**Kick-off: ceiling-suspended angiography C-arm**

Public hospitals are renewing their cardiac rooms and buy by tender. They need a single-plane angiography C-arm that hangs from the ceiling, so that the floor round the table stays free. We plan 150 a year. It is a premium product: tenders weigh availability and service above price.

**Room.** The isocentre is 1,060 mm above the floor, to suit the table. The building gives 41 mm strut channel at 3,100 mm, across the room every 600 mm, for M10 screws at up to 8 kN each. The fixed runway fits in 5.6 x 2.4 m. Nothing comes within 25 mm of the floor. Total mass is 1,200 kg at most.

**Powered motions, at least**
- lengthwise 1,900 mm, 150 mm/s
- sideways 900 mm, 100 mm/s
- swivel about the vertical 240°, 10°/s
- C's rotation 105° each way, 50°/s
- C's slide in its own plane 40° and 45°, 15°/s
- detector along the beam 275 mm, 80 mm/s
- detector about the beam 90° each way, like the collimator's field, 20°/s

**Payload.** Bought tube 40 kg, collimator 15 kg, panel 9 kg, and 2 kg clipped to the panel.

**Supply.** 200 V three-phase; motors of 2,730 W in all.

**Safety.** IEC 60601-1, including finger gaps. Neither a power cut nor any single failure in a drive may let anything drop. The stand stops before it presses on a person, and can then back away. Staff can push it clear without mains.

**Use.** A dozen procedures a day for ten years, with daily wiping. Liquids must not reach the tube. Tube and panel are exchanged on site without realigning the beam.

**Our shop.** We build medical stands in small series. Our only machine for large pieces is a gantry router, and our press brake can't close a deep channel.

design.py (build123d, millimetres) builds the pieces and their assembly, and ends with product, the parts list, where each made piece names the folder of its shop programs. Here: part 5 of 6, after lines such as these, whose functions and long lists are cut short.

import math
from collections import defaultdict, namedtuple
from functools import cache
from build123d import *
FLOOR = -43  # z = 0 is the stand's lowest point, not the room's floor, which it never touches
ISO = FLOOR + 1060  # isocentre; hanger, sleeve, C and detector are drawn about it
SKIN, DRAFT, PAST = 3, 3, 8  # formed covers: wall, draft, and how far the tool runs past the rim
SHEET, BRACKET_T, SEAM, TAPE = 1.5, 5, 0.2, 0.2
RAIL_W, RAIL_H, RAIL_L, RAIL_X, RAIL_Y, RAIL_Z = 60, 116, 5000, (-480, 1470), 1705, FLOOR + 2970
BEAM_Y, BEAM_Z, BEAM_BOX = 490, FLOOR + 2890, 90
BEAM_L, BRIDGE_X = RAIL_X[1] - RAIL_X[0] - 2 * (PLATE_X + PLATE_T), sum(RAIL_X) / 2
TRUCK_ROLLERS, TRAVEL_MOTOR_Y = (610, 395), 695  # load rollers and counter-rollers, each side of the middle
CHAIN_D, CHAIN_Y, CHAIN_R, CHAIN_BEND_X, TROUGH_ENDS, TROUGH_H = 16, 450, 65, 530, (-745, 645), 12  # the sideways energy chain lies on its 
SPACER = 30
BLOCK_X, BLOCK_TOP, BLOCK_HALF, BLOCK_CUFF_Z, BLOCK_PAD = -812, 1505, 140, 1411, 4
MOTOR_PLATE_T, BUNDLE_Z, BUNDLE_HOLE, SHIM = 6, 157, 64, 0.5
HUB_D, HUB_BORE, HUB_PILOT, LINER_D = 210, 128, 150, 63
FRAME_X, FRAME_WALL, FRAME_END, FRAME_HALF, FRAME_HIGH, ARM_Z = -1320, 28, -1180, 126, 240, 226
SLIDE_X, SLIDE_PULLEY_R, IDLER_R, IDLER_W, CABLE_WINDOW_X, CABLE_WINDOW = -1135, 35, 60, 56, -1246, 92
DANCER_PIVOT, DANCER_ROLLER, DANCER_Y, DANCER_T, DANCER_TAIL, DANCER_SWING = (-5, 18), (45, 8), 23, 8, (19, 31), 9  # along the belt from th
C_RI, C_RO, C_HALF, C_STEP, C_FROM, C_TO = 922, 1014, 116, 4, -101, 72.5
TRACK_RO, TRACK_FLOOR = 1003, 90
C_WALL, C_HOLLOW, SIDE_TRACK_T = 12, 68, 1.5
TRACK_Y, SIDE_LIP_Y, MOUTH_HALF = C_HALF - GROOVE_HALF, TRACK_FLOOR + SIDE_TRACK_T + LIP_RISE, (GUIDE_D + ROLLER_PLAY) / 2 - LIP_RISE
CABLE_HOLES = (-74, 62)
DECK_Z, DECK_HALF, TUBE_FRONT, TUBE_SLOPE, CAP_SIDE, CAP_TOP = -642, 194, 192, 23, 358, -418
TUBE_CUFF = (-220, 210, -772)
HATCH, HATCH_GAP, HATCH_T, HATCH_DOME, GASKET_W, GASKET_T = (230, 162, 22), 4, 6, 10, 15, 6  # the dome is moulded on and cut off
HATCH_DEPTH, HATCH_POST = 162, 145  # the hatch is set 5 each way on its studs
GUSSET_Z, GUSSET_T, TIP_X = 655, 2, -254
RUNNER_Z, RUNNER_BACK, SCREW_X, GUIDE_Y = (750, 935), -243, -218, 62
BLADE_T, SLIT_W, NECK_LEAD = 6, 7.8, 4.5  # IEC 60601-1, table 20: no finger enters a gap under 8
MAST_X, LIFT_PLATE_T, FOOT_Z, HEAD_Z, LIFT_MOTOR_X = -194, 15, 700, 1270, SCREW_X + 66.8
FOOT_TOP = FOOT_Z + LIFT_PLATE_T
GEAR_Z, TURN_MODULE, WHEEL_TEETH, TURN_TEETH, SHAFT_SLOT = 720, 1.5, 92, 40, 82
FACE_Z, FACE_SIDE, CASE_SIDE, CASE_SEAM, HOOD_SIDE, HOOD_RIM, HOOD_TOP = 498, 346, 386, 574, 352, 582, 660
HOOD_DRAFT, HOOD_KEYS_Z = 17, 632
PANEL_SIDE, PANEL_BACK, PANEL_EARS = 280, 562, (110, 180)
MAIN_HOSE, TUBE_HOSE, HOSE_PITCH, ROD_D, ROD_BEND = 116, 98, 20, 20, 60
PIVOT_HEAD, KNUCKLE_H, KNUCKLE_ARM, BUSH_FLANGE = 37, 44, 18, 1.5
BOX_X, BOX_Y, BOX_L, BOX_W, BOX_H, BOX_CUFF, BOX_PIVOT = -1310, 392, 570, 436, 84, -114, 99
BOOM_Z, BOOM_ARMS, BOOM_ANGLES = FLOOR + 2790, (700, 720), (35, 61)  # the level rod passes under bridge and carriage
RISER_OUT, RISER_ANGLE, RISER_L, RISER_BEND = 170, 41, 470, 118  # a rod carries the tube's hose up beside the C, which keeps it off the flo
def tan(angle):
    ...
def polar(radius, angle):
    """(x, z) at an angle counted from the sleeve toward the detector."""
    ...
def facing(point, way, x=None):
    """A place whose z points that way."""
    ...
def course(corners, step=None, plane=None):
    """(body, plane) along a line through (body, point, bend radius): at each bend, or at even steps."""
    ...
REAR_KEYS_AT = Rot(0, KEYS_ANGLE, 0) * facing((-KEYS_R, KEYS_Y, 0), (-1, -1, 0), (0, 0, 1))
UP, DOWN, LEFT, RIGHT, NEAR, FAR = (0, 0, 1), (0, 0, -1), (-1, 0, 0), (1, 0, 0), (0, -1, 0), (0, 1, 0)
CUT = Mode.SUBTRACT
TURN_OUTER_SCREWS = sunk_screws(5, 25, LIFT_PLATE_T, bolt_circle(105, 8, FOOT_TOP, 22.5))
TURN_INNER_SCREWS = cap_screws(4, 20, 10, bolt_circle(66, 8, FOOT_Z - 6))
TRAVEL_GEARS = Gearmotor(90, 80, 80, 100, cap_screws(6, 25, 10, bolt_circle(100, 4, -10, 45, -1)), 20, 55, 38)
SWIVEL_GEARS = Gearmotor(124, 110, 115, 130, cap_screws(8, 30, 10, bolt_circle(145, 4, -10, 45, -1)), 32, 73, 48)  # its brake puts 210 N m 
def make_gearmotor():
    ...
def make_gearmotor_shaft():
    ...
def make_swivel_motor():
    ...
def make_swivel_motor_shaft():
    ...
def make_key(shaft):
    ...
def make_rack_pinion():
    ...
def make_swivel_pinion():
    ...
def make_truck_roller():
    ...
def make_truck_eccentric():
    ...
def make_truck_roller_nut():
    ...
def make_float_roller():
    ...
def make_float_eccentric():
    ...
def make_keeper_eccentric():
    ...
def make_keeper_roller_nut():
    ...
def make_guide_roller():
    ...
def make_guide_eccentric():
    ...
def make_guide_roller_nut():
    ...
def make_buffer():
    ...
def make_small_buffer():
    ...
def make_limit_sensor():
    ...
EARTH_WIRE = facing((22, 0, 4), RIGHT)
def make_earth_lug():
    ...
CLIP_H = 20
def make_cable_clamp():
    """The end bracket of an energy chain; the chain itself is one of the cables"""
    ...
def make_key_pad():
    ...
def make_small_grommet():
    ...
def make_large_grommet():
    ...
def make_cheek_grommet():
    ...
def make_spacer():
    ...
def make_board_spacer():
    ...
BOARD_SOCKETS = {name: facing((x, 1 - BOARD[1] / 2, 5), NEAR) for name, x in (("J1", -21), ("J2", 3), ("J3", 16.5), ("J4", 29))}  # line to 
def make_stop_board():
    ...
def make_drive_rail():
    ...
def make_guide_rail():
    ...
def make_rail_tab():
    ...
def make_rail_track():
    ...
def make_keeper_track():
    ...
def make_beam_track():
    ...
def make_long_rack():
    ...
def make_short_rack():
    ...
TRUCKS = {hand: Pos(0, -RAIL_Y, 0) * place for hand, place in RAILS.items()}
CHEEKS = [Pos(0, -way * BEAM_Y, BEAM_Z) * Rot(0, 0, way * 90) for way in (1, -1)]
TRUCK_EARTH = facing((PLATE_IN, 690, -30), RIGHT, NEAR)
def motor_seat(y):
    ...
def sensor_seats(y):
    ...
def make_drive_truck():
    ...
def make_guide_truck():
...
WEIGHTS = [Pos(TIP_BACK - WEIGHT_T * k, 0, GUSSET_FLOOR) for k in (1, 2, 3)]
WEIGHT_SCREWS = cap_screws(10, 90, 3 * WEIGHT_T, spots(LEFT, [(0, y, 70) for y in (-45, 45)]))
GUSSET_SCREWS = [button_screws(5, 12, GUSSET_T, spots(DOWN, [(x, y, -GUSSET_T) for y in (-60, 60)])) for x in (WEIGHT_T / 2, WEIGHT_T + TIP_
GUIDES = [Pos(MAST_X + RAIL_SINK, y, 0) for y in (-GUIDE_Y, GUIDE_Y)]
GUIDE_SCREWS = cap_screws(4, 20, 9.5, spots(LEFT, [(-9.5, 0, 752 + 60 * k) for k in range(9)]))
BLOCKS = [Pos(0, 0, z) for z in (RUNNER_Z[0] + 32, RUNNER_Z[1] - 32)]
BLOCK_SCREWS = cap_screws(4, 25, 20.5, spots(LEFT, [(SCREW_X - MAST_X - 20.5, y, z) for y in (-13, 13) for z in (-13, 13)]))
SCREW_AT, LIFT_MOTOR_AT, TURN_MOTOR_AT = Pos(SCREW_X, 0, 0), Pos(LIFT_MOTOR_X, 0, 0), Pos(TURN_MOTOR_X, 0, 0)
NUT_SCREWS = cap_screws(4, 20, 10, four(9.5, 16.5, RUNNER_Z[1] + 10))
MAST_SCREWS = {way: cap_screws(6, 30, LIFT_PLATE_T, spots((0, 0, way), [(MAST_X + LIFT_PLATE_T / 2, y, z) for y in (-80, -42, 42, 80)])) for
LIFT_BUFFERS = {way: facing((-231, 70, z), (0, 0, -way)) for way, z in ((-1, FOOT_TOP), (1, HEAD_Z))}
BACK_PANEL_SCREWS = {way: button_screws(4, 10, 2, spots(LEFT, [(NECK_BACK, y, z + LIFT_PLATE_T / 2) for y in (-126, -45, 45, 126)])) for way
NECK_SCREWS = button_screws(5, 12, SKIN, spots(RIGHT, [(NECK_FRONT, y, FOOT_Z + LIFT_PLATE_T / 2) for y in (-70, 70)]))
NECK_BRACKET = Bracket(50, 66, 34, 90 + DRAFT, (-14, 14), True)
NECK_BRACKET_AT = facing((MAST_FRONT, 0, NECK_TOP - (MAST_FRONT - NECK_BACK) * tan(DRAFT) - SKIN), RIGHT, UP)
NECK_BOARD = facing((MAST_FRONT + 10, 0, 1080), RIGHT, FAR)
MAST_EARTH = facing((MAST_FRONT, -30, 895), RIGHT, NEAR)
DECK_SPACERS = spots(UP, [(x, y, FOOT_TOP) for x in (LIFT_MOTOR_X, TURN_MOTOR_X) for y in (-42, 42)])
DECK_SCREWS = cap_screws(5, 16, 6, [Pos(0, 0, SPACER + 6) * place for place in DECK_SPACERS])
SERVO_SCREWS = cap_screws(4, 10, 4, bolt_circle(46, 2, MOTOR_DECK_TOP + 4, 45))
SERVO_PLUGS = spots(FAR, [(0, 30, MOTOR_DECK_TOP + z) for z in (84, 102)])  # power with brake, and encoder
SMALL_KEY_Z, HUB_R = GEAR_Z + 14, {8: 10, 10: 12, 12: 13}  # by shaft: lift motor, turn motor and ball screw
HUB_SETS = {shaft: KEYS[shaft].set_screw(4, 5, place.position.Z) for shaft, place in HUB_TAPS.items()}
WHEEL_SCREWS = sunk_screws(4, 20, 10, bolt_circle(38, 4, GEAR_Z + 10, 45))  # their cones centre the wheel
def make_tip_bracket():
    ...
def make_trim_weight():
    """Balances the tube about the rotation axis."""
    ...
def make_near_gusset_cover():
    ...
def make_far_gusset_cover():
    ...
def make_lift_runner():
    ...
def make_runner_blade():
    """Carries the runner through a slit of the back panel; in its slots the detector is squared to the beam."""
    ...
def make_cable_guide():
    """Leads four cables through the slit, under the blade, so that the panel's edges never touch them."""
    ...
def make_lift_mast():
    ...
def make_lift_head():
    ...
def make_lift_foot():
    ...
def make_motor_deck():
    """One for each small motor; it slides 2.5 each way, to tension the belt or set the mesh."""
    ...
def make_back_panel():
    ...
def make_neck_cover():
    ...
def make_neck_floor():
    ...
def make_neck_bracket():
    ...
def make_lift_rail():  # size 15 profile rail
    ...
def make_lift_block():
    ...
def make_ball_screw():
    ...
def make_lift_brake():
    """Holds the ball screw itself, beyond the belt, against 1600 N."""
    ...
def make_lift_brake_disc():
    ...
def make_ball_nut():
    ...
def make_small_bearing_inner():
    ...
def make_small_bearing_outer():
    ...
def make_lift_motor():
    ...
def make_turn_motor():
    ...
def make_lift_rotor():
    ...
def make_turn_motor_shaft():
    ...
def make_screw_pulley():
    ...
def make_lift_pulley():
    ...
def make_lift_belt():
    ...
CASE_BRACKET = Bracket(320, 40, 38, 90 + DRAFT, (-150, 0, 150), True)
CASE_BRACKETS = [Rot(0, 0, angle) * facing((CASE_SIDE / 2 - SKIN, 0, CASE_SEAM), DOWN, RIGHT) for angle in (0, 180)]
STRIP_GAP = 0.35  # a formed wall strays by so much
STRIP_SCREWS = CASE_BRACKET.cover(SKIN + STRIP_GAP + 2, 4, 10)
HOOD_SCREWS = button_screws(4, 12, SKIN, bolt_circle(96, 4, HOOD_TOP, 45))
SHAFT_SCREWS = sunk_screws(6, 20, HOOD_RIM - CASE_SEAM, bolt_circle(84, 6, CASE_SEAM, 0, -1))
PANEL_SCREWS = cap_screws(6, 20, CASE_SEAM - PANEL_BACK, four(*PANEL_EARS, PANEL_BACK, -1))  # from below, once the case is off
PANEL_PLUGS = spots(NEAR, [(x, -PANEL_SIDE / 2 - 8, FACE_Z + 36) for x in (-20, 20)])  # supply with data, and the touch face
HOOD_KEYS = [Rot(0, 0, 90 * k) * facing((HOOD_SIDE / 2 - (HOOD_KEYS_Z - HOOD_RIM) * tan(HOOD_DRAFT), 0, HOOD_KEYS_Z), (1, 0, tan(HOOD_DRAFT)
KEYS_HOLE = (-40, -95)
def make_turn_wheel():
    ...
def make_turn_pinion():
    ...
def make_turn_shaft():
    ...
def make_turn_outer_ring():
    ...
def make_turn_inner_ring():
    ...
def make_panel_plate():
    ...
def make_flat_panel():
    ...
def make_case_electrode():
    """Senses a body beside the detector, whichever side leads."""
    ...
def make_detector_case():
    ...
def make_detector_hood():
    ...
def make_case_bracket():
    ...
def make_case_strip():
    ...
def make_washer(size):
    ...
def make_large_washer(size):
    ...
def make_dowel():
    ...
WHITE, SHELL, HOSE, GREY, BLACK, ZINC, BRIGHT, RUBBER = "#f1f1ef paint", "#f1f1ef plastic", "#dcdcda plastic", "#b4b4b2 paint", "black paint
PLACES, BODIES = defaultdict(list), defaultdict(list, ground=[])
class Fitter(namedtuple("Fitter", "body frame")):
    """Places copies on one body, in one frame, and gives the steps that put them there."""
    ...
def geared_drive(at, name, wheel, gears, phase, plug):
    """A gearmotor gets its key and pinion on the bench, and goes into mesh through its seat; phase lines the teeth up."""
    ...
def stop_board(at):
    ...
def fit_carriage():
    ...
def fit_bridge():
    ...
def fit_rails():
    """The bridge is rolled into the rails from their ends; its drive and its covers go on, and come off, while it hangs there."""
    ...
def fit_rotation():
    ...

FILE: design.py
def fit_c():
    """The tracks are slid into the C from its tip, and the C into the sleeve's rollers, tip first."""
    at, sleeve = Fitter("c", ISOCENTRE), Fitter("sleeve", ISOCENTRE)
    end = at.within(Rot(0, C_FROM, 0))
    beam = at.put("C beam") + end.put("C end plate", DOWN, 30) + end.drive(END_PLATE_SCREWS)
    for name, y in (("Side track", TRACK_FLOOR + SIDE_TRACK_T / 2), ("Inner track", TRACK_Y), ("Outer track", TRACK_Y)):
        beam += at.round_c(at.copies(name, Pos(0, -y, 0), Pos(0, y, 0)), C_TO - C_FROM + 3)
    steps = [{"group": "C", "steps": beam}, *at.round_c(["@C"], CHEEK_ENDS[0] - C_TO - 5)] + at.plug("Track stop", TRACK_STOPS, 40) + at.drive(TRACK_STOP_SCREWS.at(*TRACK_STOPS)) + at.plug("Small buffer", TRACK_BUFFERS, 12)
    for place, anchor in zip(BELTS, ANCHORS):
        steps += [{"put": at.copies("Slide belt", place) + sleeve.copies("Belt loop", place) + at.copies("Belt anchor", anchor) + end.copies("Belt tensioner", place), "in_place": "threaded"}]
    steps += at.drive(ANCHOR_SCREWS.at(*ANCHORS)) + end.drive(TENSION_SCREW.at(*BELTS))
    return steps + at.plug("Small grommet", [C_GROMMET_AT], 30) + at.plug("C connector", [C_CONNECTOR_AT], 30) + at.drive(C_CONNECTOR_SCREWS.at(C_CONNECTOR_AT))


def guides(at, side):
    return at.rollers("Guide", *guide_seats(side)) + at.plug("Channel guard", guard_seats(side), 20) + at.drive(GUARD_SCREWS.at(*guard_seats(side)))


def fit_watch():
    at = Fitter("sleeve", ISOCENTRE * WATCH_AT)
    steps = at.put("Sensor bar") + at.plug("Limit sensor", BELT_SENSORS, 50)
    for name, (way, place) in DANCERS.items():
        arm, stud = at.on(name), dancer_seat(DANCER_ROLLER, way)
        dancer = arm.put("Belt dancer", None, 0, place) + arm.put("Dancer roller", (0, 0, -way), 30, stud) + arm.plug("Nut M6", [stud * Pos(0, 0, DANCER_T)], 20)
        steps += at.plug("Dancer spring", [place * DANCER_SPRING], 40) + arm.group(name, dancer, (0, 0, way), 150) + at.plug("Dancer pivot", [dancer_seat(DANCER_PIVOT, way)], 30) + arm.drive(SPRING_GUIDE.at(place))
    return at.group("belt watch", steps, DOWN, 60) + at.drive(WATCH_SCREWS)

def fit_slide():
    at, bearing = Fitter("sleeve", ISOCENTRE), ("Large bearing outer", "Large bearing inner")
    axis = at.within(SLIDE_AXIS)
    shaft = axis.on("slide pulley")
    far = at.put("Far sleeve cheek") + at.earth(SLEEVE_EARTH) + guides(at, 1) + axis.unit(("Slide gearmotor", "Slide gearmotor hub"), "slide pulley", UP) + axis.drive(GEARBOX_SCREWS)
    pulley = shaft.put("Slide shaft") + shaft.key(30, SLIDE_KEYS[30]) + shaft.put("Slide pulley", UP, 280) + shaft.drive(SLIDE_PULLEY_SET) + shaft.key(20, SLIDE_KEYS[20])
    pulley += axis.unit(("Slide brake", "Slide brake disc"), "slide pulley", DOWN, 130) + shaft.drive(SLIDE_HUB_SCREWS)
    far += at.plug("Cheek grommet", [facing((CABLE_WINDOW_X, CHEEK_OUT, 0), FAR)], 30) + fit_watch() + shaft.group("slide shaft", pulley, DOWN, 130)
    for k, place in enumerate(IDLERS):
        axle, half = at.within(place), IDLER_W / 2
        wheel = axle.on(f"idler {k + 1}")
        idler = wheel.put("Idler") + wheel.within(Pos(0, 0, half - 12)).unit(bearing, "sleeve", UP, 30) + wheel.within(Pos(0, 0, -half)).unit(bearing, "sleeve", DOWN, 30) + axle.put("Idler axle", UP, 180)
        idler += axle.put("Idler spacer", UP, 120, Pos(0, 0, half)) + axle.put("Idler spacer", DOWN, 120, Pos(0, 0, IDLER_PLAY - FRAME_HALF))
        far += axle.group(f"idler set {k + 1}", idler, DOWN, 280) + axle.drive(axle_screws(1))
    steps = at.dowels(cheek_dowels(-1) + cheek_dowels(1)) + at.put("Cover former", RIGHT, 60, *FORMERS) + at.drive(FORMER_SCREWS.at(*FORMERS))
    steps += at.put("Cuff plate", RIGHT, 60, CUFF_PLATE_AT) + at.drive(CUFF_PLATE_SCREWS.at(CUFF_PLATE_AT)) + at.group("far cheek", far, FAR, 300) + at.drive(sleeve_cheek_screws(1))
    near = at.put("Near sleeve cheek") + guides(at, -1) + axis.within(Pos(0, 0, SLIDE_SHAFT[0])).unit(bearing, "slide pulley", UP, 30)
    return steps + at.group("near cheek", near, NEAR, 200) + at.drive(sleeve_cheek_screws(-1)) + at.drive(axle_screws(-1).at(*IDLERS)) + axis.drive(SLIDE_BRAKE_SCREWS) + fit_c()


def fit_tube():
    at = Fitter("c", ISOCENTRE)
    hatch, cuff_at, world = at.within(HATCH_AT), at.within(TUBE_CUFF_AT), Fitter("c", Location())
    steps = at.put("Tube cradle", UP, 80, *CRADLES) + at.plug("Cradle washer", [place * seat for place in CRADLES for seat in CRADLE_WASHERS], 20) + at.drive(CRADLE_SCREWS.at(*CRADLES))
    steps += at.dowels([place * CRADLE_DOWEL for place in CRADLES]) + at.put("X-ray tube", UP) + at.drive(TUBE_SCREWS.at(*CRADLES), 320)
    steps += at.put("Tube cover", UP, 320) + at.drive(TUBE_COVER_SCREWS, 400) + at.earth(TUBE_EARTH) + at.within(TUBE_HEAD).plug("Hatch post", HATCH_POSTS, 200)
    steps += at.within(TUBE_HEAD * Pos(0, 0, HATCH_POST + HATCH_STUD - 17)).plug("Hatch stud", HATCH_POSTS, 40) + hatch.put("Nut M8", UP, 50, *HATCH_NUTS[0])
    lid = hatch.put("Tube hatch") + world.put("Tube rod", FAR, 30, Pos(RISER_POINT)) + world.plug("Rod plug", [Pos(RISER_POINT) * rod_end(TUBE_ROD)], 30)
    lid += hatch.put("Hatch gasket", DOWN, 20) + cuff_at.cuff("Small") + cuff_at.drive(cuff_screws(TUBE_HOSE, 12, 0))
    steps += hatch.group("hatch", lid, UP, 60) + hatch.plug("Nut M8", HATCH_NUTS[1], 40)
    steps += world.put("Tube hose", FAR, 150, Pos(RISER_HOSE[0][1])) + world.lay("Small hose tie", "tied", *(RISER * Pos(0, 0, s) for s in RISER_TIES))
    steps += at.put("Collimator", UP) + at.drive(COLLIMATOR_SCREWS, 250) + stop_board(at.within(TUBE_BOARD))
    steps += at.put("Cap bracket", UP, 100, *CAP_BRACKETS) + at.drive(CAP_BRACKET.feet().at(*CAP_BRACKETS))
    cap = at.put("Collimator cap") + at.put("Proximity electrode", DOWN, 250) + at.put("Cap electrode", DOWN, 250) + at.put("Cap gasket", DOWN, 30)
    return steps + at.group("cap", cap, UP, 230) + at.drive(CAP_BRACKET.cover().at(*CAP_BRACKETS))


def fit_detector():
    at, lift = Fitter("detector", ISOCENTRE), Fitter("lift", ISOCENTRE)
    steps = at.put("Turn shaft") + at.put("Panel plate", DOWN) + at.drive(SHAFT_SCREWS) + at.put("Case bracket", DOWN, 50, *CASE_BRACKETS) + at.drive(CASE_BRACKET.feet(10).at(*CASE_BRACKETS))
    steps += at.put("Flat panel", DOWN) + at.drive(PANEL_SCREWS) + at.put("Detector hood", UP, 160) + at.drive(HOOD_SCREWS) + at.plug("Key pad", [place * Pos(0, 0, TAPE) for place in HOOD_KEYS], 20)
    steps += at.group("case", at.put("Detector case") + at.put("Case electrode", UP), DOWN, 100)
    strip_at = Rot(0, -CASE_BRACKET.angle, 0) * facing((CASE_BRACKET.leg - 10, 0, -SKIN - STRIP_GAP), DOWN, RIGHT)
    steps += at.plug("Case strip", [place * strip_at for place in CASE_BRACKETS], 20) + at.drive(STRIP_SCREWS.at(*CASE_BRACKETS))
    steps += lift.unit(("Turn outer ring", "Turn inner ring"), "detector", UP) + at.drive(TURN_INNER_SCREWS) + lift.put("Lift foot", UP) + lift.drive(TURN_OUTER_SCREWS)
    return steps + at.put("Turn wheel", UP) + at.drive(WHEEL_SCREWS)


def fit_lift():
    at, fixed, bearing = Fitter("lift", ISOCENTRE), Fitter("c", ISOCENTRE), ("Small bearing outer", "Small bearing inner")
    screw = at.on("lift screw").within(SCREW_AT)
    mast = at.put("Lift mast") + at.earth(MAST_EARTH)
    for place in GUIDES:
        mast += at.step(at.copies("Lift rail", place) + fixed.within(place).copies("Lift block", *BLOCKS), LEFT, 40)
    low, high = (GUIDE_SCREWS._replace(seats=seats).at(*GUIDES) for seats in (GUIDE_SCREWS.seats[:4], GUIDE_SCREWS.seats[4:]))
    mast += at.drive(high) + [{**step, "aside": {f"Lift block-{k + 1}": (0, 0, 250) for k in range(4)}} for step in at.drive(low)] + stop_board(at.within(NECK_BOARD))
    runner = fixed.put("Lift runner") + fixed.within(SCREW_AT).unit(("Ball nut", "Ball screw"), "lift screw", UP, 260) + fixed.drive(NUT_SCREWS.at(SCREW_AT))
    runner += screw.key(12, SMALL_KEY_Z) + screw.group("belt on pulley", screw.put("Screw pulley") + at.put("Lift belt", UP, 40, SCREW_AT * Pos(0, 0, GEAR_Z + 2)), DOWN, 60) + screw.drive(HUB_SETS[12])
    runner += at.within(SCREW_AT * Pos(0, 0, FOOT_TOP - 8)).unit(bearing, "lift screw", DOWN, 30)
    runner += fixed.plug("Runner blade", BLADES, 20) + fixed.drive_on_washers(RUNNER_SCREWS.at(*BLADES)) + fixed.chain_ends(*RUNNER_CLIPS) + fixed.put("Cable guide", DOWN, 60, *CABLE_GUIDES)
    runner += [step for screws, place in zip(CABLE_GUIDE_SCREWS, CABLE_GUIDES) for step in fixed.drive(screws.at(place))]
    mast += fixed.group("runner", runner, LEFT, 120) + fixed.drive(BLOCK_SCREWS.at(*BLOCKS).at(*GUIDES)) + at.plug("Spacer", MAST_SPACERS, 20) + at.chain_ends(*MAST_CLIPS)
    steps = fit_detector() + at.plug("Buffer", [LIFT_BUFFERS[-1]], 30) + at.group("mast", mast, UP, 100) + at.drive(MAST_SCREWS[-1])
    head = at.put("Lift head") + at.within(SCREW_AT * Pos(0, 0, HEAD_Z)).unit(bearing, "lift screw", DOWN, 30) + at.plug("Buffer", [LIFT_BUFFERS[1]], 30)
    steps += at.group("head", head, UP, 60) + at.drive(MAST_SCREWS[1]) + at.put("Neck bracket", RIGHT, 40, NECK_BRACKET_AT) + at.drive(NECK_BRACKET.feet().at(NECK_BRACKET_AT))
    steps += screw.key(12, LIFT_BRAKE_KEY_Z) + at.within(SCREW_AT).unit(("Lift brake", "Lift brake disc"), "lift screw", UP, 50) + at.drive(LIFT_BRAKE_SCREWS.at(SCREW_AT)) + at.plug("Spacer", DECK_SPACERS, 30)
    for place, names, body, wheel, size, phase in ((LIFT_MOTOR_AT, ("Lift motor", "Lift rotor"), "lift rotor", "Lift pulley", 8, 90), (TURN_MOTOR_AT, ("Turn motor", "Turn motor shaft"), "turn pinion", "Turn pinion", 10, 90 + 180 / TURN_TEETH)):
        motor, shaft = at.within(place), at.on(body).within(place * Rot(0, 0, phase))
        deck = motor.put("Motor deck") + motor.step(motor.copies(names[0]) + shaft.copies(names[1]), UP, 50) + motor.drive(SERVO_SCREWS) + shaft.key(size, SMALL_KEY_Z) + shaft.put(wheel, DOWN, 40) + shaft.drive(HUB_SETS[size])
        steps += [{"group": f"{body} deck", "steps": deck}, {"put": [f"@{body} deck"], "path": [(0, 0, 12), (4, 0, 0), (0, 0, 60)]}]
    steps += at.drive_on_washers(DECK_SCREWS)
    return steps + at.put("Back panel", LEFT, 50) + at.drive(BACK_PANEL_SCREWS[-1]) + at.drive(BACK_PANEL_SCREWS[1])


def fit_tip():
    at, lift = Fitter("c", ISOCENTRE), Fitter("lift", ISOCENTRE)
    steps = at.put("Tip bracket", RIGHT) + at.drive(TIP_SCREWS) + at.group("lift", fit_lift(), RIGHT, 100) + at.drive(BLADE_SCREWS.at(*BLADES))
    for place in WEIGHTS:
        steps += at.put("Trim weight", DOWN, 160, place)
    steps += at.drive(WEIGHT_SCREWS.at(WEIGHTS[-1])) + at.put("Near gusset cover", NEAR, 160, Pos(0, 0, GUSSET_Z)) + at.put("Far gusset cover", FAR, 160, Pos(0, 0, GUSSET_Z))
    for screws, weight in zip(GUSSET_SCREWS, WEIGHTS[::-2]):
        steps += at.drive(screws.at(weight))
    return steps + lift.group("neck", lift.put("Neck cover") + lift.put("Neck floor", DOWN, 30), RIGHT, 380) + lift.drive(NECK_SCREWS) + lift.drive(NECK_BRACKET.cover().at(NECK_BRACKET_AT))


def fit_covers():
    at, sleeve = Fitter("hanger", ISOCENTRE), Fitter("sleeve", ISOCENTRE)
    cuff_at, button = sleeve.within(SLEEVE_CUFF_AT), at.within(REAR * STOP_BUTTON_AT)
    far = sleeve.put("Far sleeve cover") + sleeve.put("Seam block", NEAR, 80) + sleeve.drive(seam_screw(1))
    steps = sleeve.group("far cover", far, FAR, 320) + cuff_at.put("Slot filler", UP, 20) + sleeve.drive(sleeve_cover_screws(1)) + sleeve.put("Near sleeve cover", NEAR, 250) + sleeve.drive(sleeve_cover_screws(-1))
    steps += [{"put": step["put"], "path": [Vector(step["from"]) * 13, (0, 0, -60)]} for step in sleeve.drive(seam_screw(-1))]
    steps += cuff_at.cuff("Small") + cuff_at.drive(cuff_screws(TUBE_HOSE, 16, SKIN))
    for name, (sizes, place) in zip(("Top bracket", "Bottom bracket"), REAR_BRACKETS):
        steps += at.put(name, LEFT, 50, place) + at.drive(sizes.feet().at(place))
    steps += at.within(REAR).group("rear", at.put("Rear housing", None, 0, REAR) + button.put("Stop button", UP, 60) + button.put("Stop button nut", DOWN, 50) + at.plug("Key pad", [REAR * REAR_KEYS_AT], 30), LEFT, 250)
    return steps + [step for sizes, place in REAR_BRACKETS for step in at.drive(sizes.cover().at(place))]


def fit_hoses():
    at, box, world = Fitter("hanger", ISOCENTRE), Fitter("ground", BOX), Fitter("ground", Location())
    clamp, cuff_at, post, outlet = at.within(CLAMP_AT), at.within(BLOCK_CUFF_AT), box.on("boom").within(POST_AT), box.within(BOX_CUFF_AT)
    pin, arm, boom = clamp.on("outrigger").within(PIVOT_AT), world.on("outrigger"), world.on("boom")
    outrigger = pin.put("Outrigger pivot") + arm.put("Hanger rod", Plane(SOCKET).z_dir, 70, Pos(CLAMP_POINT)) + pin.drive(SOCKET_PIN) + pin.drive(SOCKET_SET) + arm.plug("Rod plug", [Pos(CLAMP_POINT) * rod_end(HANGER_ROD)], 30)
    knuckle = clamp.put("Outrigger knuckle") + clamp.within(KNUCKLE_AT).plug("Pivot bush", [Rot(180, 0, 0), Pos(0, 0, KNUCKLE_H)], 30)
    steps = cuff_at.cuff("Large") + cuff_at.drive(cuff_screws(MAIN_HOSE, 16, 0)) + clamp.group("knuckle", knuckle, UP, 50) + clamp.drive(CLAMP_SCREWS)
    steps += pin.group("outrigger", outrigger, DOWN, 80) + pin.put("Pivot washer", UP, 20, Pos(0, 0, PIVOT_TOP)) + pin.drive(PIVOT_SCREW)
    steps += arm.put("Hanger hose", DOWN, 45, Pos(HANGER_HOSE[0][1])) + arm.lay("Hose tie", "tied", *(OUTRIGGER * Pos(0, 0, s) for s in OUTRIGGER_TIES))
    steps += world.on("sleeve").put("Sleeve hose", Plane(SLEEVE_CUFF_AT).z_dir, 60, Pos(SLEEVE_HOSE[0][1]))
    outlet_box = box.put("Front box cover") + outlet.cuff("Large", "Ceiling") + box.put("Back box cover", UP) + outlet.drive(cuff_screws(MAIN_HOSE, 16, SHEET))
    outlet_box += outlet.plug("Nut", [place * Rot(180, 0, 0) for place in cuff_screws(MAIN_HOSE, 16, SHEET).below(6 + SHEET)], 20) + box.put("Post collar", DOWN, 20, Pos(BOX_PIVOT, 0, 0))
    ceiling = box.put("Ceiling plate") + box.put("Bulkhead connector", DOWN, 40, BULKHEAD_AT) + box.drive(BULKHEAD_SCREWS.at(BULKHEAD_AT))
    bearing = post.within(POST_RING)
    pivot = post.put("Boom post") + post.put("Boom dog", DOWN) + post.drive(DOG_SCREWS) + bearing.on("ground").unit(("Turn outer ring", "Turn inner ring"), "boom", UP) + bearing.drive(TURN_INNER_SCREWS)
    ceiling += post.group("pivot", pivot, DOWN, 60) + bearing.on("ground").drive(TURN_OUTER_SCREWS)
    fixed = post.on("ground")
    ceiling += fixed.plug("Stop post", STOP_POSTS, 30) + fixed.unit(("Boom spring", "Boom spring arbor"), "boom", DOWN) + post.drive(ARBOR_SCREW) + fixed.drive(CASSETTE_SCREWS)
    ceiling += box.group("box covers", outlet_box, DOWN, 150) + box.drive(box_screws(-1)) + box.drive(box_screws(1)) + post.put("Boom rod", DOWN) + post.drive(POST_PIN) + post.drive(POST_SET) + post.plug("Rod plug", [rod_end(BOOM_ROD)], 30)
    ceiling += boom.put("Ceiling hose", DOWN, 60, Pos(CEILING_HOSE[0][1])) + boom.lay("Hose tie", "tied", *(BOOM * Pos(0, 0, s) for s in BOOM_TIES))
    return steps + world.group("ceiling box", ceiling, LEFT, 100)


def fit_all():
    at = Fitter("hanger", CARRIAGE)
    steps = Fitter("hanger", ISOCENTRE).put("Hanger") + fit_rotation() + fit_slide() + fit_tube() + fit_tip()
    steps += at.unit(("Slewing gear ring", "Slewing outer ring"), "carriage", UP) + at.drive(INNER_RING_SCREWS) + at.on("carriage").plug("Grease nipple", NIPPLES, 20)
    steps += at.plug("Swivel stop", [SWIVEL_LUG], 60) + at.drive(SWIVEL_STOP_SCREWS.at(SWIVEL_LUG)) + at.within(SWIVEL_LUG).plug("Small buffer", SWIVEL_STOP_ENDS, 20)
    steps += at.group("carriage", fit_carriage(), UP, 120) + at.on("carriage").drive(OUTER_RING_SCREWS)
    steps += geared_drive(at.on("carriage").within(SWIVEL_MOTOR), "swivel drive", "swivel pinion", SWIVEL_GEARS, 0, 180)
    return steps + fit_bridge() + fit_rails() + fit_covers() + fit_hoses()


# ---------------------------------------------------------------- cables

# diameter, colour, and place in the bundle (up, far) where it enters the hanger
BUNDLE = {
    "anode": (14, "grey", 0, 7.5), "cathode": (14, "grey", 0, -7.5), "coolant in": (10, "blue", 11, 0), "coolant out": (10, "red", -11, 0), "anode drive": (7, "black", 0, 20),
    "slide": (9, "orange", 21, 0), "collimator": (6, "black", 14, 14), "lift": (7, "orange", -20, 4), "turn": (7, "orange", -15, 13), "panel": (7, "black", -20, -5), "neck stop": (6, "white", -14, -14),
    "lift brake": (5, "black", -8, 17), "tube stop": (5, "white", 8, 18), "slide brake": (6, "black", -10, -9), "near belt": (4, "black", 20, -7.5), "far belt": (4, "black", 19, 8),
    "rotation": (12, "orange", 5, 30), "rotation brake": (6, "black", -8, -26), "rear stop": (6, "white", 0, -24), "swivel": (9, "orange", 31, 0), "sideways": (9, "orange", 28, -12), "lengthwise": (9, "orange", 28, 12),
    "left limit": (4, "black", 31, -21), "right limit": (4, "black", 36, -17), "front limit": (4, "black", 31, 21), "back limit": (4, "black", 36, 17),
    "drum earth": (4, "green", 22, -21), "bridge earth": (4, "green", 22, 21), "hanger earth": (4, "green", -8, 26), "sleeve earth": (4, "green", 16, -12), "tube earth": (4, "green", 9, -18), "lift earth": (4, "green", -7, -18),
}
TO_THE_NECK = ("lift", "turn", "panel", "neck stop", "lift brake", "lift earth")
TO_THE_C = (*TUBE_SOCKETS, "collimator", "tube stop", "tube earth", *TO_THE_NECK)
TO_THE_SLEEVE = (*TO_THE_C, "slide", "slide brake", "near belt", "far belt", "sleeve earth")
WIND_UP = [(-1638, 0, BUNDLE_Z, 70), (-1638, 106, 90, 70), (-1636, 106, -204, 75), (-1642, -62, -204, 75), (-1648, -62, -95, 70), (-1650, 0, 0, 70), (-1578, 0, 0, 0)]  # the loop that hangs in the rear housing
MAIN_SPAN = [("boom", CEILING_HOSE[-1][1], 0), ("boom", along(BOOM, BOOM_ARMS[1] + 200), 400), ("boom", (-2340, -1230, FLOOR + 2340), 600), ("outrigger", (-2360, -1570, FLOOR + 2120), 170), ("outrigger", (-2060, -1540, FLOOR + 2150), 150), ("outrigger", along(OUTRIGGER, 1320), 300), ("outrigger", HANGER_HOSE[0][1], 0)]
TUBE_SPAN = [SLEEVE_HOSE[2], ("sleeve", Vector(SLEEVE_HOSE[2][1]) * 1.9 - SLEEVE_HOSE[1][1] * 0.9, 150), ("sleeve", (-820, 180, FLOOR + 785), 105), ("c", along(RISER, RISER_L + 230), 105), RISER_HOSE[0]]


def on_stand(body, *corners):
    """Corners (x, y, z, bend radius if not the least) about the isocentre, or (place, distance along it)."""
    return [(body, along(ISOCENTRE * c[0], c[1]), *c[2:]) if isinstance(c[0], Location) else (body, Vector(c[0], c[1], c[2] + ISO), *c[3:]) for c in corners]


def round_c(radius, angle, bend):
    x, z = polar(radius, angle)
    return x, 0, z, bend


def trunk(*stretches):
    planes = course(stretches[0])[0]
    for corners in stretches[1:]:
        planes += course([(planes[-1][0], planes[-1][1].origin, 0), *corners[1:]], plane=planes[-1][1])[0][1:]
    return planes


class Lead:
    """A cable that is laid stretch by stretch."""

    def __init__(self, d, colour, body=None, place=None):
        self.d, self.colour, self.through = d, colour, [[body, place.position, Plane(place).z_dir]] if body else []

    def beside(self, planes, offset):
        self.through += [[body, plane.from_local_coords(offset), plane.z_dir] for body, plane in planes]
        return self

    def run(self, straight, corners):
        """Goes straight on, then from corner to corner."""
        body, point, way = self.through[-1]
        corners = [(*c, 3.3 * self.d)[:3] for c in [(body, point), *[(body, point + way * straight)] * bool(straight), *corners]]
        return self.beside(course(corners)[0][1:], (0, 0, 0))

    def words(self):
        return {"d": self.d, "finish": self.colour + " rubber", "through": self.through}


@cache
def main_trunk():
    """The bundle's way from the ceiling to the tube."""
    box = [("ground", along(BOX * BULKHEAD_AT, -20), 0), BOX_SPAN[0]]
    hanger = on_stand("hanger", (BLOCK_CUFF_AT, CUFF_FLOOR, 0), (-665, 0, BLOCK_CUFF_Z, 64), (-665, 0, 1295, 64), round_c(1475, 50, 600), round_c(1475, 36, 600), round_c(1470, 25, 300), (-1425, 115, 330, 200), (-1455, 115, BUNDLE_Z, 56), (-1455, 0, BUNDLE_Z, 56), *WIND_UP)
    sleeve = on_stand("sleeve", WIND_UP[-1], (CABLE_WINDOW_X, 0, 0, 56), (CABLE_WINDOW_X, 205, 0, 56), (CABLE_WINDOW_X, 205, -80, 56), (SLEEVE_CUFF_AT.position.X, 202, -200, 56), (SLEEVE_CUFF_AT, -30, 56)) + SLEEVE_HOSE[1:]
    tube = on_stand("c", (TUBE_CUFF_AT, CUFF_FLOOR, 0), (HATCH_AT, -HATCH_GAP, 0))
    return trunk(box, BOX_SPAN, CEILING_HOSE, MAIN_SPAN, HANGER_HOSE, BLOCK_SPAN, hanger, sleeve, TUBE_SPAN, RISER_HOSE, tube)


def nearest(point):
    return min(range(len(main_trunk())), key=lambda k: (main_trunk()[k][1].origin - Vector(point) - Vector(0, 0, ISO)).length)


def in_bundle(up, far):
    entry = main_trunk()[nearest(BLOCK_CUFF_AT.position)][1]
    return entry.to_local_coords(entry.origin + Vector(0, far, up))


def bundle_seat(cuff_at):
    """The middle of a cuff's throat, turned as the bundle lies there."""
    throat = Plane(cuff_at).offset(CUFF_FLOOR / 2)
    plane = min((p for _, p in main_trunk() if p.z_dir.cross(throat.z_dir).length < 0.01), key=lambda p: (p.origin - throat.origin).length)
    return facing(throat.origin, plane.z_dir, plane.from_local_coords(in_bundle(1, 0)) - plane.origin)


def strain_relief(size, names):
    with BuildPart() as insert:
        with BuildSketch():
            Circle(size / 2)
            for d, _, up, far in map(BUNDLE.get, names):
                with Locations((up, -far)):
                    Circle(d / 2, mode=CUT)
        extrude(amount=CUFF_FLOOR / 2 - 1, both=True)
    return insert.part


@cache
def make_large_strain_relief():
    return strain_relief(MAIN_HOSE - 22, BUNDLE)


@cache
def make_small_strain_relief():
    return strain_relief(CUFF_HOLE, TO_THE_C)


def make_hub_strain_relief():
    """The twist ends here: beyond it the cables lie still in the sleeve."""
    return strain_relief(HUB_BORE + 0.6, TO_THE_SLEEVE)


def branch(name, point):
    """A line of the bundle, as far as it runs with the others."""
    d, colour, up, far = BUNDLE[name]
    return Lead(d, colour).beside(main_trunk()[: nearest(point) + 1], in_bundle(up, far))


def into(body, plug, lead=32):
    return [(body, along(plug, lead)), (body, along(plug, 0))]


def sockets(board):
    return {name: ISOCENTRE * board * place for name, place in BOARD_SOCKETS.items()}

def sideways_chain(out=0, up=0, start=0, end=BRIDGE_X):
    """From the arm on the carriage round to the middle of the far beam; its bend rolls on by half the travel."""
    inner, outer, x, bend = CHAIN_Y - out, CHAIN_Y + 2 * CHAIN_R + out, CHAIN_BEND_X + CHAIN_R + out, CHAIN_R + out - 0.2
    high, low = (BEAM_Z + RAIL_H + up + z for z in (SPACER - CLIP_H / 2, SHEET + CLIP_H / 2))
    return [("carriage", (start, inner, high), 30), ("carriage", (40, inner, high), 300), ("bridge", (x, inner, low), bend), ("bridge", (x, outer, low), bend), ("bridge", (end, outer, low), 30)]


def lift_chain(side, out=0, y=0):
    """From the runner up and over to the mast."""
    a, b, y = RUNNER_CLIPS[0].position.X + CLIP_H / 2 - out, MAST_CLIPS[0].position.X + CLIP_H / 2 + out, side * BLADE_Y + y
    return on_stand("c", (a, y, CHAIN_ENDS_Z[0] - 10, 30)) + on_stand("lift", *[(x, y, CHAIN_TOP + out, (b - a) / 2 - 0.2) for x in (a, b)], (b, y, CHAIN_ENDS_Z[1], 30))


def ceiling_leads():
    """Up through the swivel, and on through the sideways chain."""
    cheek, truck = (plate * motor_seat(y) * Rot(0, 0, angle) * TRAVEL_GEARS.plug() for plate, y, angle in ((CHEEKS[1], 0, 90), (TRUCKS[1], TRAVEL_MOTOR_Y, -90)))
    left, right, front, back = (plate * seat * Pos(0, 0, 25) for plate, y in ((CHEEKS[1], 0), (TRUCKS[1], TRAVEL_MOTOR_Y)) for seat in sensor_seats(y))
    chain = lambda x, y, out, up, end: [("carriage", (x, y, sideways_chain(out, up)[0][1][2])), *sideways_chain(out, up, x - 40, end)]
    ways = (
        ("swivel", 10, 0, into("carriage", CARRIAGE * SWIVEL_MOTOR * Rot(0, 0, 180) * SWIVEL_GEARS.plug(), 70)),
        ("sideways", -24, -12, [("carriage", (-24, -12, BEAM_Z + 10)), ("carriage", (-24, 100, BEAM_Z + 10)), ("carriage", (90, 100, BEAM_Z + 10)), *into("carriage", cheek, 38)]),
        ("left limit", -10, -21, [("carriage", (-10, -21, left.position.Z)), *into("carriage", left, 280)]),
        ("right limit", 0, -17, [("carriage", (0, -17, right.position.Z + 6)), *into("carriage", right, 280)]),
        ("drum earth", -36, -21, into("carriage", CARRIAGE * DRUM_EARTH * EARTH_WIRE, 175)),
        ("lengthwise", -10, 12, chain(-10, 12, 3.3, 0, 0) + into("bridge", truck, 60)),
        ("bridge earth", -18, 21, [*chain(-18, 21, -3.4, 0, -310), ("bridge", (-310, 615, RAIL_Z + 20)), *into("bridge", TRUCKS[1] * TRUCK_EARTH * EARTH_WIRE)]),
        ("front limit", -26, 21, chain(-26, 21, -1.7, -4.6, -295) + into("bridge", front, 50)),
        ("back limit", -32, 17, [*chain(-32, 17, -1.7, 4.6, -280), ("bridge", (-280, 630, RAIL_Z + 112)), ("bridge", (-280, 745, RAIL_Z + 112)), *into("bridge", back, 40)]),
    )
    return [branch(name, BLOCK_CUFF_AT.position).run(300, [("hanger", (x, y, ISO + BLOCK_CUFF_Z + 40)), *corners]) for name, x, y, corners in ways]


def sleeve_leads():
    """In the rear housing and the sleeve."""
    rear, drive, fork = sockets(DRIVE_FACE * REAR_BOARD), ISOCENTRE * DRIVE_FACE, (-1320, 0, 650)
    leads = [
        branch("rotation", fork).run(40, on_stand("hanger", (-1430, 0, 450)) + into("hanger", drive * ROTATION_MOTOR_AT * ROTATION_PLUG, 40)),
        branch("rotation brake", fork).run(40, on_stand("hanger", (-1420, -45, 430), (-1470, -90, 330), (-1535, -96, 180)) + into("hanger", drive * BRAKE_PLUG, 25)),
        branch("rear stop", fork).run(40, on_stand("hanger", (-1420, -30, 440), (-1610, -30, 440), (-1625, -134, 144)) + into("hanger", rear["J1"], 22)),
        branch("hanger earth", fork).run(40, on_stand("hanger", (-1440, 40, 450), (-1600, 60, 440), (-1610, 85, 300)) + into("hanger", drive * REAR_EARTH * EARTH_WIRE)),
        Lead(3, "white", "hanger", ISOCENTRE * REAR * REAR_KEYS_AT * Rot(180, 0, 0)).run(25, into("hanger", rear["J2"], 16)),
        branch("sleeve earth", (CABLE_WINDOW_X, 149, 0)).run(25, into("sleeve", ISOCENTRE * SLEEVE_EARTH * EARTH_WIRE)),
        branch("slide", (CABLE_WINDOW_X, 149, 0)).run(40, into("sleeve", ISOCENTRE * SLIDE_AXIS * SLIDE_MOTOR_AT * SLIDE_PLUG, 45)),
        branch("slide brake", (FRAME_X + 18, 0, 0)).run(26, on_stand("sleeve", (-1262, -70, 110)) + into("sleeve", ISOCENTRE * SLIDE_AXIS * SLIDE_BRAKE_PLUG)),
    ]
    for name, y in (("J3", -4), ("J4", 4)):
        leads.append(Lead(4, "white", "hanger", ISOCENTRE * REAR * STOP_BUTTON_AT * facing((0, y, -40), DOWN)).run(20, on_stand("hanger", (-1590 - y, -101, 390), (-1590 - y, -134, 300)) + into("hanger", rear[name], 20 - y)))
    for name, place in zip(("near belt", "far belt"), BELT_SENSORS):
        leads.append(branch(name, (FRAME_X + 18, 0, 0)).run(22, on_stand("sleeve", (-1276, place.position.Z * 1.6, -66)) + into("sleeve", ISOCENTRE * WATCH_AT * place * Pos(0, 0, 25))))
    return leads


def tube_leads():
    """Behind the hatch, and up to the collimator."""
    board = sockets(TUBE_BOARD)
    leads = [branch(name, TUBE_CUFF).run(30, into("c", ISOCENTRE * TUBE_HEAD * Pos(x, y, PLUG_H), 28)) for name, (x, y, _) in TUBE_SOCKETS.items()]
    leads.append(branch("tube earth", TUBE_CUFF).run(30, into("c", ISOCENTRE * TUBE_EARTH * EARTH_WIRE, 22)))
    for k, name in enumerate(TO_THE_NECK):
        leads.append(branch(name, TUBE_CUFF).run(70, into("c", ISOCENTRE * C_CONNECTOR_AT * facing((10 * (k % 3 - 1), 65, 10 + 10 * (k // 3)), FAR), 30)))
    for name, plug in (("collimator", ISOCENTRE * COLLIMATOR_PLUG), ("tube stop", board["J1"])):
        leads.append(branch(name, TUBE_CUFF).run(TUBE_CUFF[1] - plug.position.Y, into("c", plug, 180)))
    leads.append(Lead(3, "white", "c", ISOCENTRE * facing((-70, 85, CAP_TOP - SKIN - 4), DOWN)).run(25, on_stand("c", (-52, 135, -480), (-52, 135, -604)) + into("c", board["J3"], 25)))
    inside = CAP_SIDE / 2 - SKIN - 1 - (CAP_BAND_Z[0] + 6 - DECK_Z - 6) * tan(DRAFT)
    return leads + [Lead(3, "white", "c", board["J4"]).run(15, on_stand("c", (board["J4"].position.X, inside, CAP_BAND_Z[0] + 6)))]


def neck_leads():
    """From the connector through the C's chamber, under the blades, and through a chain on each side of the mast."""
    board, (low, high), way = sockets(NECK_BOARD), CABLE_HOLES, (CASE_SEAM + PANEL_BACK) / 2
    shaft = lambda x, y, z: on_stand("lift", (x, y, z)) + on_stand("detector", (x, y, way))
    panel = lambda plug: on_stand("detector", (plug.position.X, -60, way), (plug.position.X, plug.position.Y - 20, way)) + into("detector", ISOCENTRE * plug, 20)
    ends = [
        *((colour, plug.position.Z, into("lift", ISOCENTRE * motor * plug, 36)) for motor in (LIFT_MOTOR_AT, TURN_MOTOR_AT) for colour, plug in zip(("orange", "grey"), SERVO_PLUGS)),
        ("black", 780, shaft(-4, -3, 780) + panel(PANEL_PLUGS[0])),
        ("white", 905, on_stand("lift", (-139, -72, 905), (-139, -72, 960)) + into("lift", board["J1"])),
        ("black", 885, on_stand("lift", (-139, -66, 885), (-139, -66, LIFT_BRAKE_KEY_Z)) + into("lift", ISOCENTRE * SCREW_AT * LIFT_BRAKE_PLUG, 28)),
        ("green", MAST_EARTH.position.Z, into("lift", ISOCENTRE * MAST_EARTH * EARTH_WIRE, 25)),
    ]
    leads = []
    for k, (colour, z, corners) in enumerate(ends):
        side, row = 1 - 2 * (k // 4), k % 4
        out, y, level = 2.4 * (2 * (row // 2) - 1), 2.4 * (2 * (row % 2) - 1), RUNNER_Z[0] - CABLE_GUIDE_H + 4.4 + (NECK_LEAD + 0.1) * row
        shift, chain = math.degrees(out / C_RI), lift_chain(side, out, y)
        arc = [(C_RI, low - shift, 0), (972 + out, low - shift, 26 + out), *[(972 + out, angle, 800) for angle in range(-60, 50, 13)], (972 + out, high + shift, 26 + out), (885 + out, high + shift, 24)]
        chamber = on_stand("c", *[(x, 5 * side + y, z, bend) for x, _, z, bend in (round_c(*corner) for corner in arc)], *[(x, side * BLADE_Y, level) for x in (-385, chain[0][1].X)])
        lead = Lead(NECK_LEAD, colour, "c", facing(chamber[0][1], chamber[1][1] - chamber[0][1]))
        leads.append(lead.run(0, chamber[1:] + chain + on_stand("lift", (chain[-1][1].X, chain[-1][1].Y, z)) + corners))
    down = lambda name, x, y, z: on_stand("lift", (-125, -44 + board[name].position.Y / 3, 900), (-60, -44 + board[name].position.Y / 3, 804)) + shaft(x, y, z)
    inside, keys = CASE_SIDE / 2 - SKIN - 1 - (CASE_SEAM - CASE_BAND_Z[1] + 4) * tan(DRAFT), [ISOCENTRE * place * Rot(180, 0, 0) for place in HOOD_KEYS]
    leads.append(Lead(4, "white", "lift", board["J3"]).run(40, down("J3", 4, -3, 792) + panel(PANEL_PLUGS[1])))
    leads.append(Lead(3, "white", "lift", board["J4"]).run(40, down("J4", 4, 4, 796) + on_stand("detector", (50, -160, way), (50, -160, CASE_BAND_Z[1] - 4), (50, -inside, CASE_BAND_Z[1] - 4))))
    leads.append(Lead(3, "white", "lift", board["J2"]).run(40, down("J2", -4, 4, 788) + on_stand("detector", (*KEYS_HOLE, way), (*KEYS_HOLE, HOOD_KEYS_Z - 10)) + into("detector", keys[3] * Pos(-3, 0, 0))))
    return leads + [Lead(3, "white", "detector", keys[k - 1] * Pos(3, 0, 0)).run(32, into("detector", keys[k] * Pos(-3, 0, 0))) for k in range(3)]


def harness():
    spans = [(MAIN_HOSE - 4, HOSE, span) for span in (BOX_SPAN, MAIN_SPAN, BLOCK_SPAN)] + [(TUBE_HOSE - 4, HOSE, TUBE_SPAN)]
    spans += [(CHAIN_D, "black plastic", chain) for chain in (sideways_chain(), lift_chain(-1), lift_chain(1))]
    return [{"d": d, "finish": finish, "through": Lead(d, "").beside(course(span)[0], (0, 0, 0)).through} for d, finish, span in spans] + [lead.words() for lead in ceiling_leads() + sleeve_leads() + tube_leads() + neck_leads()]


def joint(name, kind, on, moves, place, limits=None):
    plane = Plane(place)
    return {"name": name, "type": kind, "on": on, "moves": moves, "at": plane.origin, "axis": plane.z_dir, **({"range": limits} if limits else {})}


def wheel(name, on, place):
    return joint(name, "hinge", on, name, place)


if __name__ == "__main__":
    order = fit_all()
    assembly = Compound(children=[
        PLACES["Hanger"][0] * make_hanger(),  # Hanger-1
        PLACES["Reducer case"][0] * make_reducer_case(),  # Reducer case-1
        PLACES["Reducer input"][0] * make_reducer_input(),  # Reducer input-1
        PLACES["Reducer output"][0] * make_reducer_output(),  # Reducer output-1
        PLACES["Key 12"][0] * make_key(92),  # Key 12-1
        PLACES["Rotation brake"][0] * make_rotation_brake(),  # Rotation brake-1
        PLACES["Rotation brake disc"][0] * make_rotation_brake_disc(),  # Rotation brake disc-1
        PLACES["Drive plate"][0] * make_drive_plate(),  # Drive plate-1
        PLACES["Large grommet"][0] * make_large_grommet(),  # Large grommet-1
        *[place * make_board_spacer() for place in PLACES["Board spacer"]],  # Board spacer
        *[place * make_stop_board() for place in PLACES["Stop board"]],  # Stop board
        *[place * make_earth_lug() for place in PLACES["Earth lug"]],  # Earth lug
        PLACES["Button fork"][0] * make_button_fork(),  # Button fork-1
        PLACES["Motor plate"][0] * make_motor_plate(),  # Motor plate-1
        PLACES["Rotation motor"][0] * make_rotation_motor(),  # Rotation motor-1
        PLACES["Rotation rotor"][0] * make_rotation_rotor(),  # Rotation rotor-1
        *[place * make_key(20) for place in PLACES["Key 6"]],  # Key 6
        PLACES["Motor pulley"][0] * make_motor_pulley(),  # Motor pulley-1
        PLACES["Rotation outer ring"][0] * make_rotation_outer_ring(),  # Rotation outer ring-1
        PLACES["Rotation inner ring"][0] * make_rotation_inner_ring(),  # Rotation inner ring-1
        PLACES["Rotation hub"][0] * make_rotation_hub(),  # Rotation hub-1
        PLACES["Hub shim"][0] * make_hub_shim(),  # Hub shim-1
        PLACES["Sleeve frame"][0] * make_sleeve_frame(),  # Sleeve frame-1
        *[place * make_washer(8) for place in PLACES["Washer M8"]],  # Washer M8
        PLACES["Rotation belt"][0] * make_rotation_belt(),  # Rotation belt-1
        PLACES["Reducer pulley"][0] * make_reducer_pulley(),  # Reducer pulley-1
        PLACES["Cable liner"][0] * make_cable_liner(),  # Cable liner-1
        PLACES["Liner bush"][0] * make_liner_bush(),  # Liner bush-1
        *[place * make_plate_bed() for place in PLACES["Plate bed"]],  # Plate bed
        PLACES["Hub strain relief"][0] * make_hub_strain_relief(),  # Hub strain relief-1
        *[place * make_guard_spacer() for place in PLACES["Guard spacer"]],  # Guard spacer
        PLACES["Belt guard"][0] * make_belt_guard(),  # Belt guard-1
        PLACES["Far sleeve cheek"][0] * make_far_sleeve_cheek(),  # Far sleeve cheek-1
        *[place * make_guide_roller() for place in PLACES["Guide roller"]],  # Guide roller
        *[place * make_guide_eccentric() for place in PLACES["Guide eccentric"]],  # Guide eccentric
        *[place * make_guide_roller_nut() for place in PLACES["Guide roller nut"]],  # Guide roller nut
        *[place * make_channel_guard() for place in PLACES["Channel guard"]],  # Channel guard
        PLACES["Slide gearmotor"][0] * make_slide_gearmotor(),  # Slide gearmotor-1
        PLACES["Slide gearmotor hub"][0] * make_slide_gearmotor_hub(),  # Slide gearmotor hub-1
        PLACES["Slide shaft"][0] * make_slide_shaft(),  # Slide shaft-1
        PLACES["Key 8"][0] * make_key(30),  # Key 8-1
        PLACES["Slide pulley"][0] * make_slide_pulley(),  # Slide pulley-1
        PLACES["Slide brake"][0] * make_slide_brake(),  # Slide brake-1
        PLACES["Slide brake disc"][0] * make_slide_brake_disc(),  # Slide brake disc-1
        PLACES["Cheek grommet"][0] * make_cheek_grommet(),  # Cheek grommet-1
        *[place * make_idler() for place in PLACES["Idler"]],  # Idler
        *[place * make_large_bearing_outer() for place in PLACES["Large bearing outer"]],  # Large bearing outer
        *[place * make_large_bearing_inner() for place in PLACES["Large bearing inner"]],  # Large bearing inner
        *[place * make_idler_axle() for place in PLACES["Idler axle"]],  # Idler axle
        *[place * make_idler_spacer() for place in PLACES["Idler spacer"]],  # Idler spacer
        *[place * make_dowel() for place in PLACES["Dowel"]],  # Dowel
        *[place * make_cover_former() for place in PLACES["Cover former"]],  # Cover former
        PLACES["Cuff plate"][0] * make_cuff_plate(),  # Cuff plate-1
        PLACES["Near sleeve cheek"][0] * make_near_sleeve_cheek(),  # Near sleeve cheek-1
        PLACES["Sensor bar"][0] * make_sensor_bar(),  # Sensor bar-1
        *[place * make_belt_dancer() for place in PLACES["Belt dancer"]],  # Belt dancer
        *[place * make_dancer_roller() for place in PLACES["Dancer roller"]],  # Dancer roller
        *[place * make_dancer_pivot() for place in PLACES["Dancer pivot"]],  # Dancer pivot
        *[place * make_dancer_spring() for place in PLACES["Dancer spring"]],  # Dancer spring
        *[place * make_limit_sensor() for place in PLACES["Limit sensor"]],  # Limit sensor
        PLACES["C beam"][0] * make_c_beam(),  # C beam-1
        PLACES["C end plate"][0] * make_c_end_plate(),  # C end plate-1
        *[place * make_side_track() for place in PLACES["Side track"]],  # Side track
        *[place * make_inner_track() for place in PLACES["Inner track"]],  # Inner track
        *[place * make_outer_track() for place in PLACES["Outer track"]],  # Outer track
        *[place * make_track_stop() for place in PLACES["Track stop"]],  # Track stop
        *[place * make_small_buffer() for place in PLACES["Small buffer"]],  # Small buffer
        *[place * make_slide_belt() for place in PLACES["Slide belt"]],  # Slide belt
        *[place * make_belt_loop() for place in PLACES["Belt loop"]],  # Belt loop
        *[place * make_belt_anchor() for place in PLACES["Belt anchor"]],  # Belt anchor
        *[place * make_belt_tensioner() for place in PLACES["Belt tensioner"]],  # Belt tensioner
        PLACES["Small grommet"][0] * make_small_grommet(),  # Small grommet-1
        PLACES["C connector"][0] * make_c_connector(),  # C connector-1
        *[place * make_tube_cradle() for place in PLACES["Tube cradle"]],  # Tube cradle
        *[place * make_large_washer(10) for place in PLACES["Cradle washer"]],  # Cradle washer
        PLACES["X-ray tube"][0] * make_x_ray_tube(),  # X-ray tube-1
        PLACES["Tube cover"][0] * make_tube_cover(),  # Tube cover-1
        *[place * make_hatch_post() for place in PLACES["Hatch post"]],  # Hatch post
        PLACES["Tube hatch"][0] * make_tube_hatch(),  # Tube hatch-1
        *[place * make_hatch_stud() for place in PLACES["Hatch stud"]],  # Hatch stud
        PLACES["Tube rod"][0] * make_tube_rod(),  # Tube rod-1
        PLACES["Tube hose"][0] * make_tube_hose(),  # Tube hose-1
        *[place * make_small_hose_tie() for place in PLACES["Small hose tie"]],  # Small hose tie
        PLACES["Hatch gasket"][0] * make_hatch_gasket(),  # Hatch gasket-1
        *[place * make_small_cuff() for place in PLACES["Small cuff"]],  # Small cuff
        *[place * make_small_strain_relief() for place in PLACES["Small strain relief"]],  # Small strain relief
        PLACES["Collimator"][0] * make_collimator(),  # Collimator-1
        *[place * make_cap_bracket() for place in PLACES["Cap bracket"]],  # Cap bracket
        PLACES["Collimator cap"][0] * make_collimator_cap(),  # Collimator cap-1
        PLACES["Proximity electrode"][0] * make_proximity_electrode(),  # Proximity electrode-1
        PLACES["Cap electrode"][0] * make_cap_electrode(),  # Cap electrode-1
        PLACES["Cap gasket"][0] * make_cap_gasket(),  # Cap gasket-1
        PLACES["Tip bracket"][0] * make_tip_bracket(),  # Tip bracket-1
        PLACES["Lift mast"][0] * make_lift_mast(),  # Lift mast-1
        *[place * make_lift_rail() for place in PLACES["Lift rail"]],  # Lift rail
        *[place * make_lift_block() for place in PLACES["Lift block"]],  # Lift block
        PLACES["Lift runner"][0] * make_lift_runner(),  # Lift runner-1
        PLACES["Ball nut"][0] * make_ball_nut(),  # Ball nut-1
        PLACES["Ball screw"][0] * make_ball_screw(),  # Ball screw-1
        *[place * make_key(12) for place in PLACES["Key 4"]],  # Key 4
        PLACES["Screw pulley"][0] * make_screw_pulley(),  # Screw pulley-1
        PLACES["Lift belt"][0] * make_lift_belt(),  # Lift belt-1
        *[place * make_small_bearing_outer() for place in PLACES["Small bearing outer"]],  # Small bearing outer
        *[place * make_small_bearing_inner() for place in PLACES["Small bearing inner"]],  # Small bearing inner
        *[place * make_runner_blade() for place in PLACES["Runner blade"]],  # Runner blade
        *[place * make_cable_clamp() for place in PLACES["Cable clamp"]],  # Cable clamp
        *[place * make_cable_guide() for place in PLACES["Cable guide"]],  # Cable guide
        *[place * make_spacer() for place in PLACES["Spacer"]],  # Spacer
        PLACES["Turn shaft"][0] * make_turn_shaft(),  # Turn shaft-1
        PLACES["Panel plate"][0] * make_panel_plate(),  # Panel plate-1
        *[place * make_case_bracket() for place in PLACES["Case bracket"]],  # Case bracket
        PLACES["Flat panel"][0] * make_flat_panel(),  # Flat panel-1
        PLACES["Detector hood"][0] * make_detector_hood(),  # Detector hood-1
        *[place * make_key_pad() for place in PLACES["Key pad"]],  # Key pad
        PLACES["Detector case"][0] * make_detector_case(),  # Detector case-1
        PLACES["Case electrode"][0] * make_case_electrode(),  # Case electrode-1
        *[place * make_case_strip() for place in PLACES["Case strip"]],  # Case strip
        *[place * make_turn_outer_ring() for place in PLACES["Turn outer ring"]],  # Turn outer ring
        *[place * make_turn_inner_ring() for place in PLACES["Turn inner ring"]],  # Turn inner ring
        PLACES["Lift foot"][0] * make_lift_foot(),  # Lift foot-1
        PLACES["Turn wheel"][0] * make_turn_wheel(),  # Turn wheel-1
        *[place * make_buffer() for place in PLACES["Buffer"]],  # Buffer
        PLACES["Lift head"][0] * make_lift_head(),  # Lift head-1
        PLACES["Neck bracket"][0] * make_neck_bracket(),  # Neck bracket-1
        PLACES["Lift brake"][0] * make_lift_brake(),  # Lift brake-1
        PLACES["Lift brake disc"][0] * make_lift_brake_disc(),  # Lift brake disc-1
        *[place * make_motor_deck() for place in PLACES["Motor deck"]],  # Motor deck
        PLACES["Lift motor"][0] * make_lift_motor(),  # Lift motor-1
        PLACES["Lift rotor"][0] * make_lift_rotor(),  # Lift rotor-1
        PLACES["Key 2"][0] * make_key(8),  # Key 2-1
        PLACES["Lift pulley"][0] * make_lift_pulley(),  # Lift pulley-1
        PLACES["Turn motor"][0] * make_turn_motor(),  # Turn motor-1
        PLACES["Turn motor shaft"][0] * make_turn_motor_shaft(),  # Turn motor shaft-1
        PLACES["Key 3"][0] * make_key(10),  # Key 3-1
        PLACES["Turn pinion"][0] * make_turn_pinion(),  # Turn pinion-1
        *[place * make_washer(5) for place in PLACES["Washer M5"]],  # Washer M5
        PLACES["Back panel"][0] * make_back_panel(),  # Back panel-1
        *[place * make_trim_weight() for place in PLACES["Trim weight"]],  # Trim weight
        PLACES["Near gusset cover"][0] * make_near_gusset_cover(),  # Near gusset cover-1
        PLACES["Far gusset cover"][0] * make_far_gusset_cover(),  # Far gusset cover-1
        PLACES["Neck cover"][0] * make_neck_cover(),  # Neck cover-1
        PLACES["Neck floor"][0] * make_neck_floor(),  # Neck floor-1
        PLACES["Slewing gear ring"][0] * make_slewing_gear_ring(),  # Slewing gear ring-1
        PLACES["Slewing outer ring"][0] * make_slewing_outer_ring(),  # Slewing outer ring-1
        PLACES["Swivel drum"][0] * make_swivel_drum(),  # Swivel drum-1
        *[place * make_swivel_stop() for place in PLACES["Swivel stop"]],  # Swivel stop
        *[place * make_grease_nipple() for place in PLACES["Grease nipple"]],  # Grease nipple
        PLACES["Carriage plate"][0] * make_carriage_plate(),  # Carriage plate-1
        *[place * make_carriage_cheek() for place in PLACES["Carriage cheek"]],  # Carriage cheek
        *[place * make_truck_roller() for place in PLACES["Truck roller"]],  # Truck roller
        *[place * make_truck_eccentric() for place in PLACES["Truck eccentric"]],  # Truck eccentric
        *[place * make_truck_roller_nut() for place in PLACES["Truck roller nut"]],  # Truck roller nut
        PLACES["Carriage cover"][0] * make_carriage_cover(),  # Carriage cover-1
        PLACES["Swivel motor"][0] * make_swivel_motor(),  # Swivel motor-1
        PLACES["Swivel motor shaft"][0] * make_swivel_motor_shaft(),  # Swivel motor shaft-1
        PLACES["Key 10"][0] * make_key(32),  # Key 10-1
        PLACES["Swivel pinion"][0] * make_swivel_pinion(),  # Swivel pinion-1
        PLACES["Pinion washer"][0] * make_large_washer(12),  # Pinion washer-1
        *[place * make_cross_beam() for place in PLACES["Cross beam"]],  # Cross beam
        *[place * make_beam_track() for place in PLACES["Beam track"]],  # Beam track
        PLACES["Short rack"][0] * make_short_rack(),  # Short rack-1
        PLACES["Chain trough"][0] * make_chain_trough(),  # Chain trough-1
        PLACES["Drive truck"][0] * make_drive_truck(),  # Drive truck-1
        *[place * make_end_bridge_cover() for place in PLACES["End bridge cover"]],  # End bridge cover
        PLACES["Guide truck"][0] * make_guide_truck(),  # Guide truck-1
        *[place * make_float_roller() for place in PLACES["Float roller"]],  # Float roller
        *[place * make_float_eccentric() for place in PLACES["Float eccentric"]],  # Float eccentric
        *[place * make_keeper_block() for place in PLACES["Keeper block"]],  # Keeper block
        *[place * make_keeper_eccentric() for place in PLACES["Keeper eccentric"]],  # Keeper eccentric
        *[place * make_keeper_roller_nut() for place in PLACES["Keeper roller nut"]],  # Keeper roller nut
        PLACES["Keeper track"][0] * make_keeper_track(),  # Keeper track-1

        PLACES["Chain arm"][0] * make_chain_arm(),  # Chain arm-1
        *[place * make_gearmotor() for place in PLACES["Travel motor"]],  # Travel motor
        *[place * make_gearmotor_shaft() for place in PLACES["Travel motor shaft"]],  # Travel motor shaft
        *[place * make_rack_pinion() for place in PLACES["Rack pinion"]],  # Rack pinion
        PLACES["Drive rail"][0] * make_drive_rail(),  # Drive rail-1
        *[place * make_rail_track() for place in PLACES["Rail track"]],  # Rail track
        PLACES["Long rack"][0] * make_long_rack(),  # Long rack-1
        *[place * make_rail_tab() for place in PLACES["Rail tab"]],  # Rail tab
        PLACES["Guide rail"][0] * make_guide_rail(),  # Guide rail-1
        PLACES["Front bridge cover"][0] * make_front_bridge_cover(),  # Front bridge cover-1
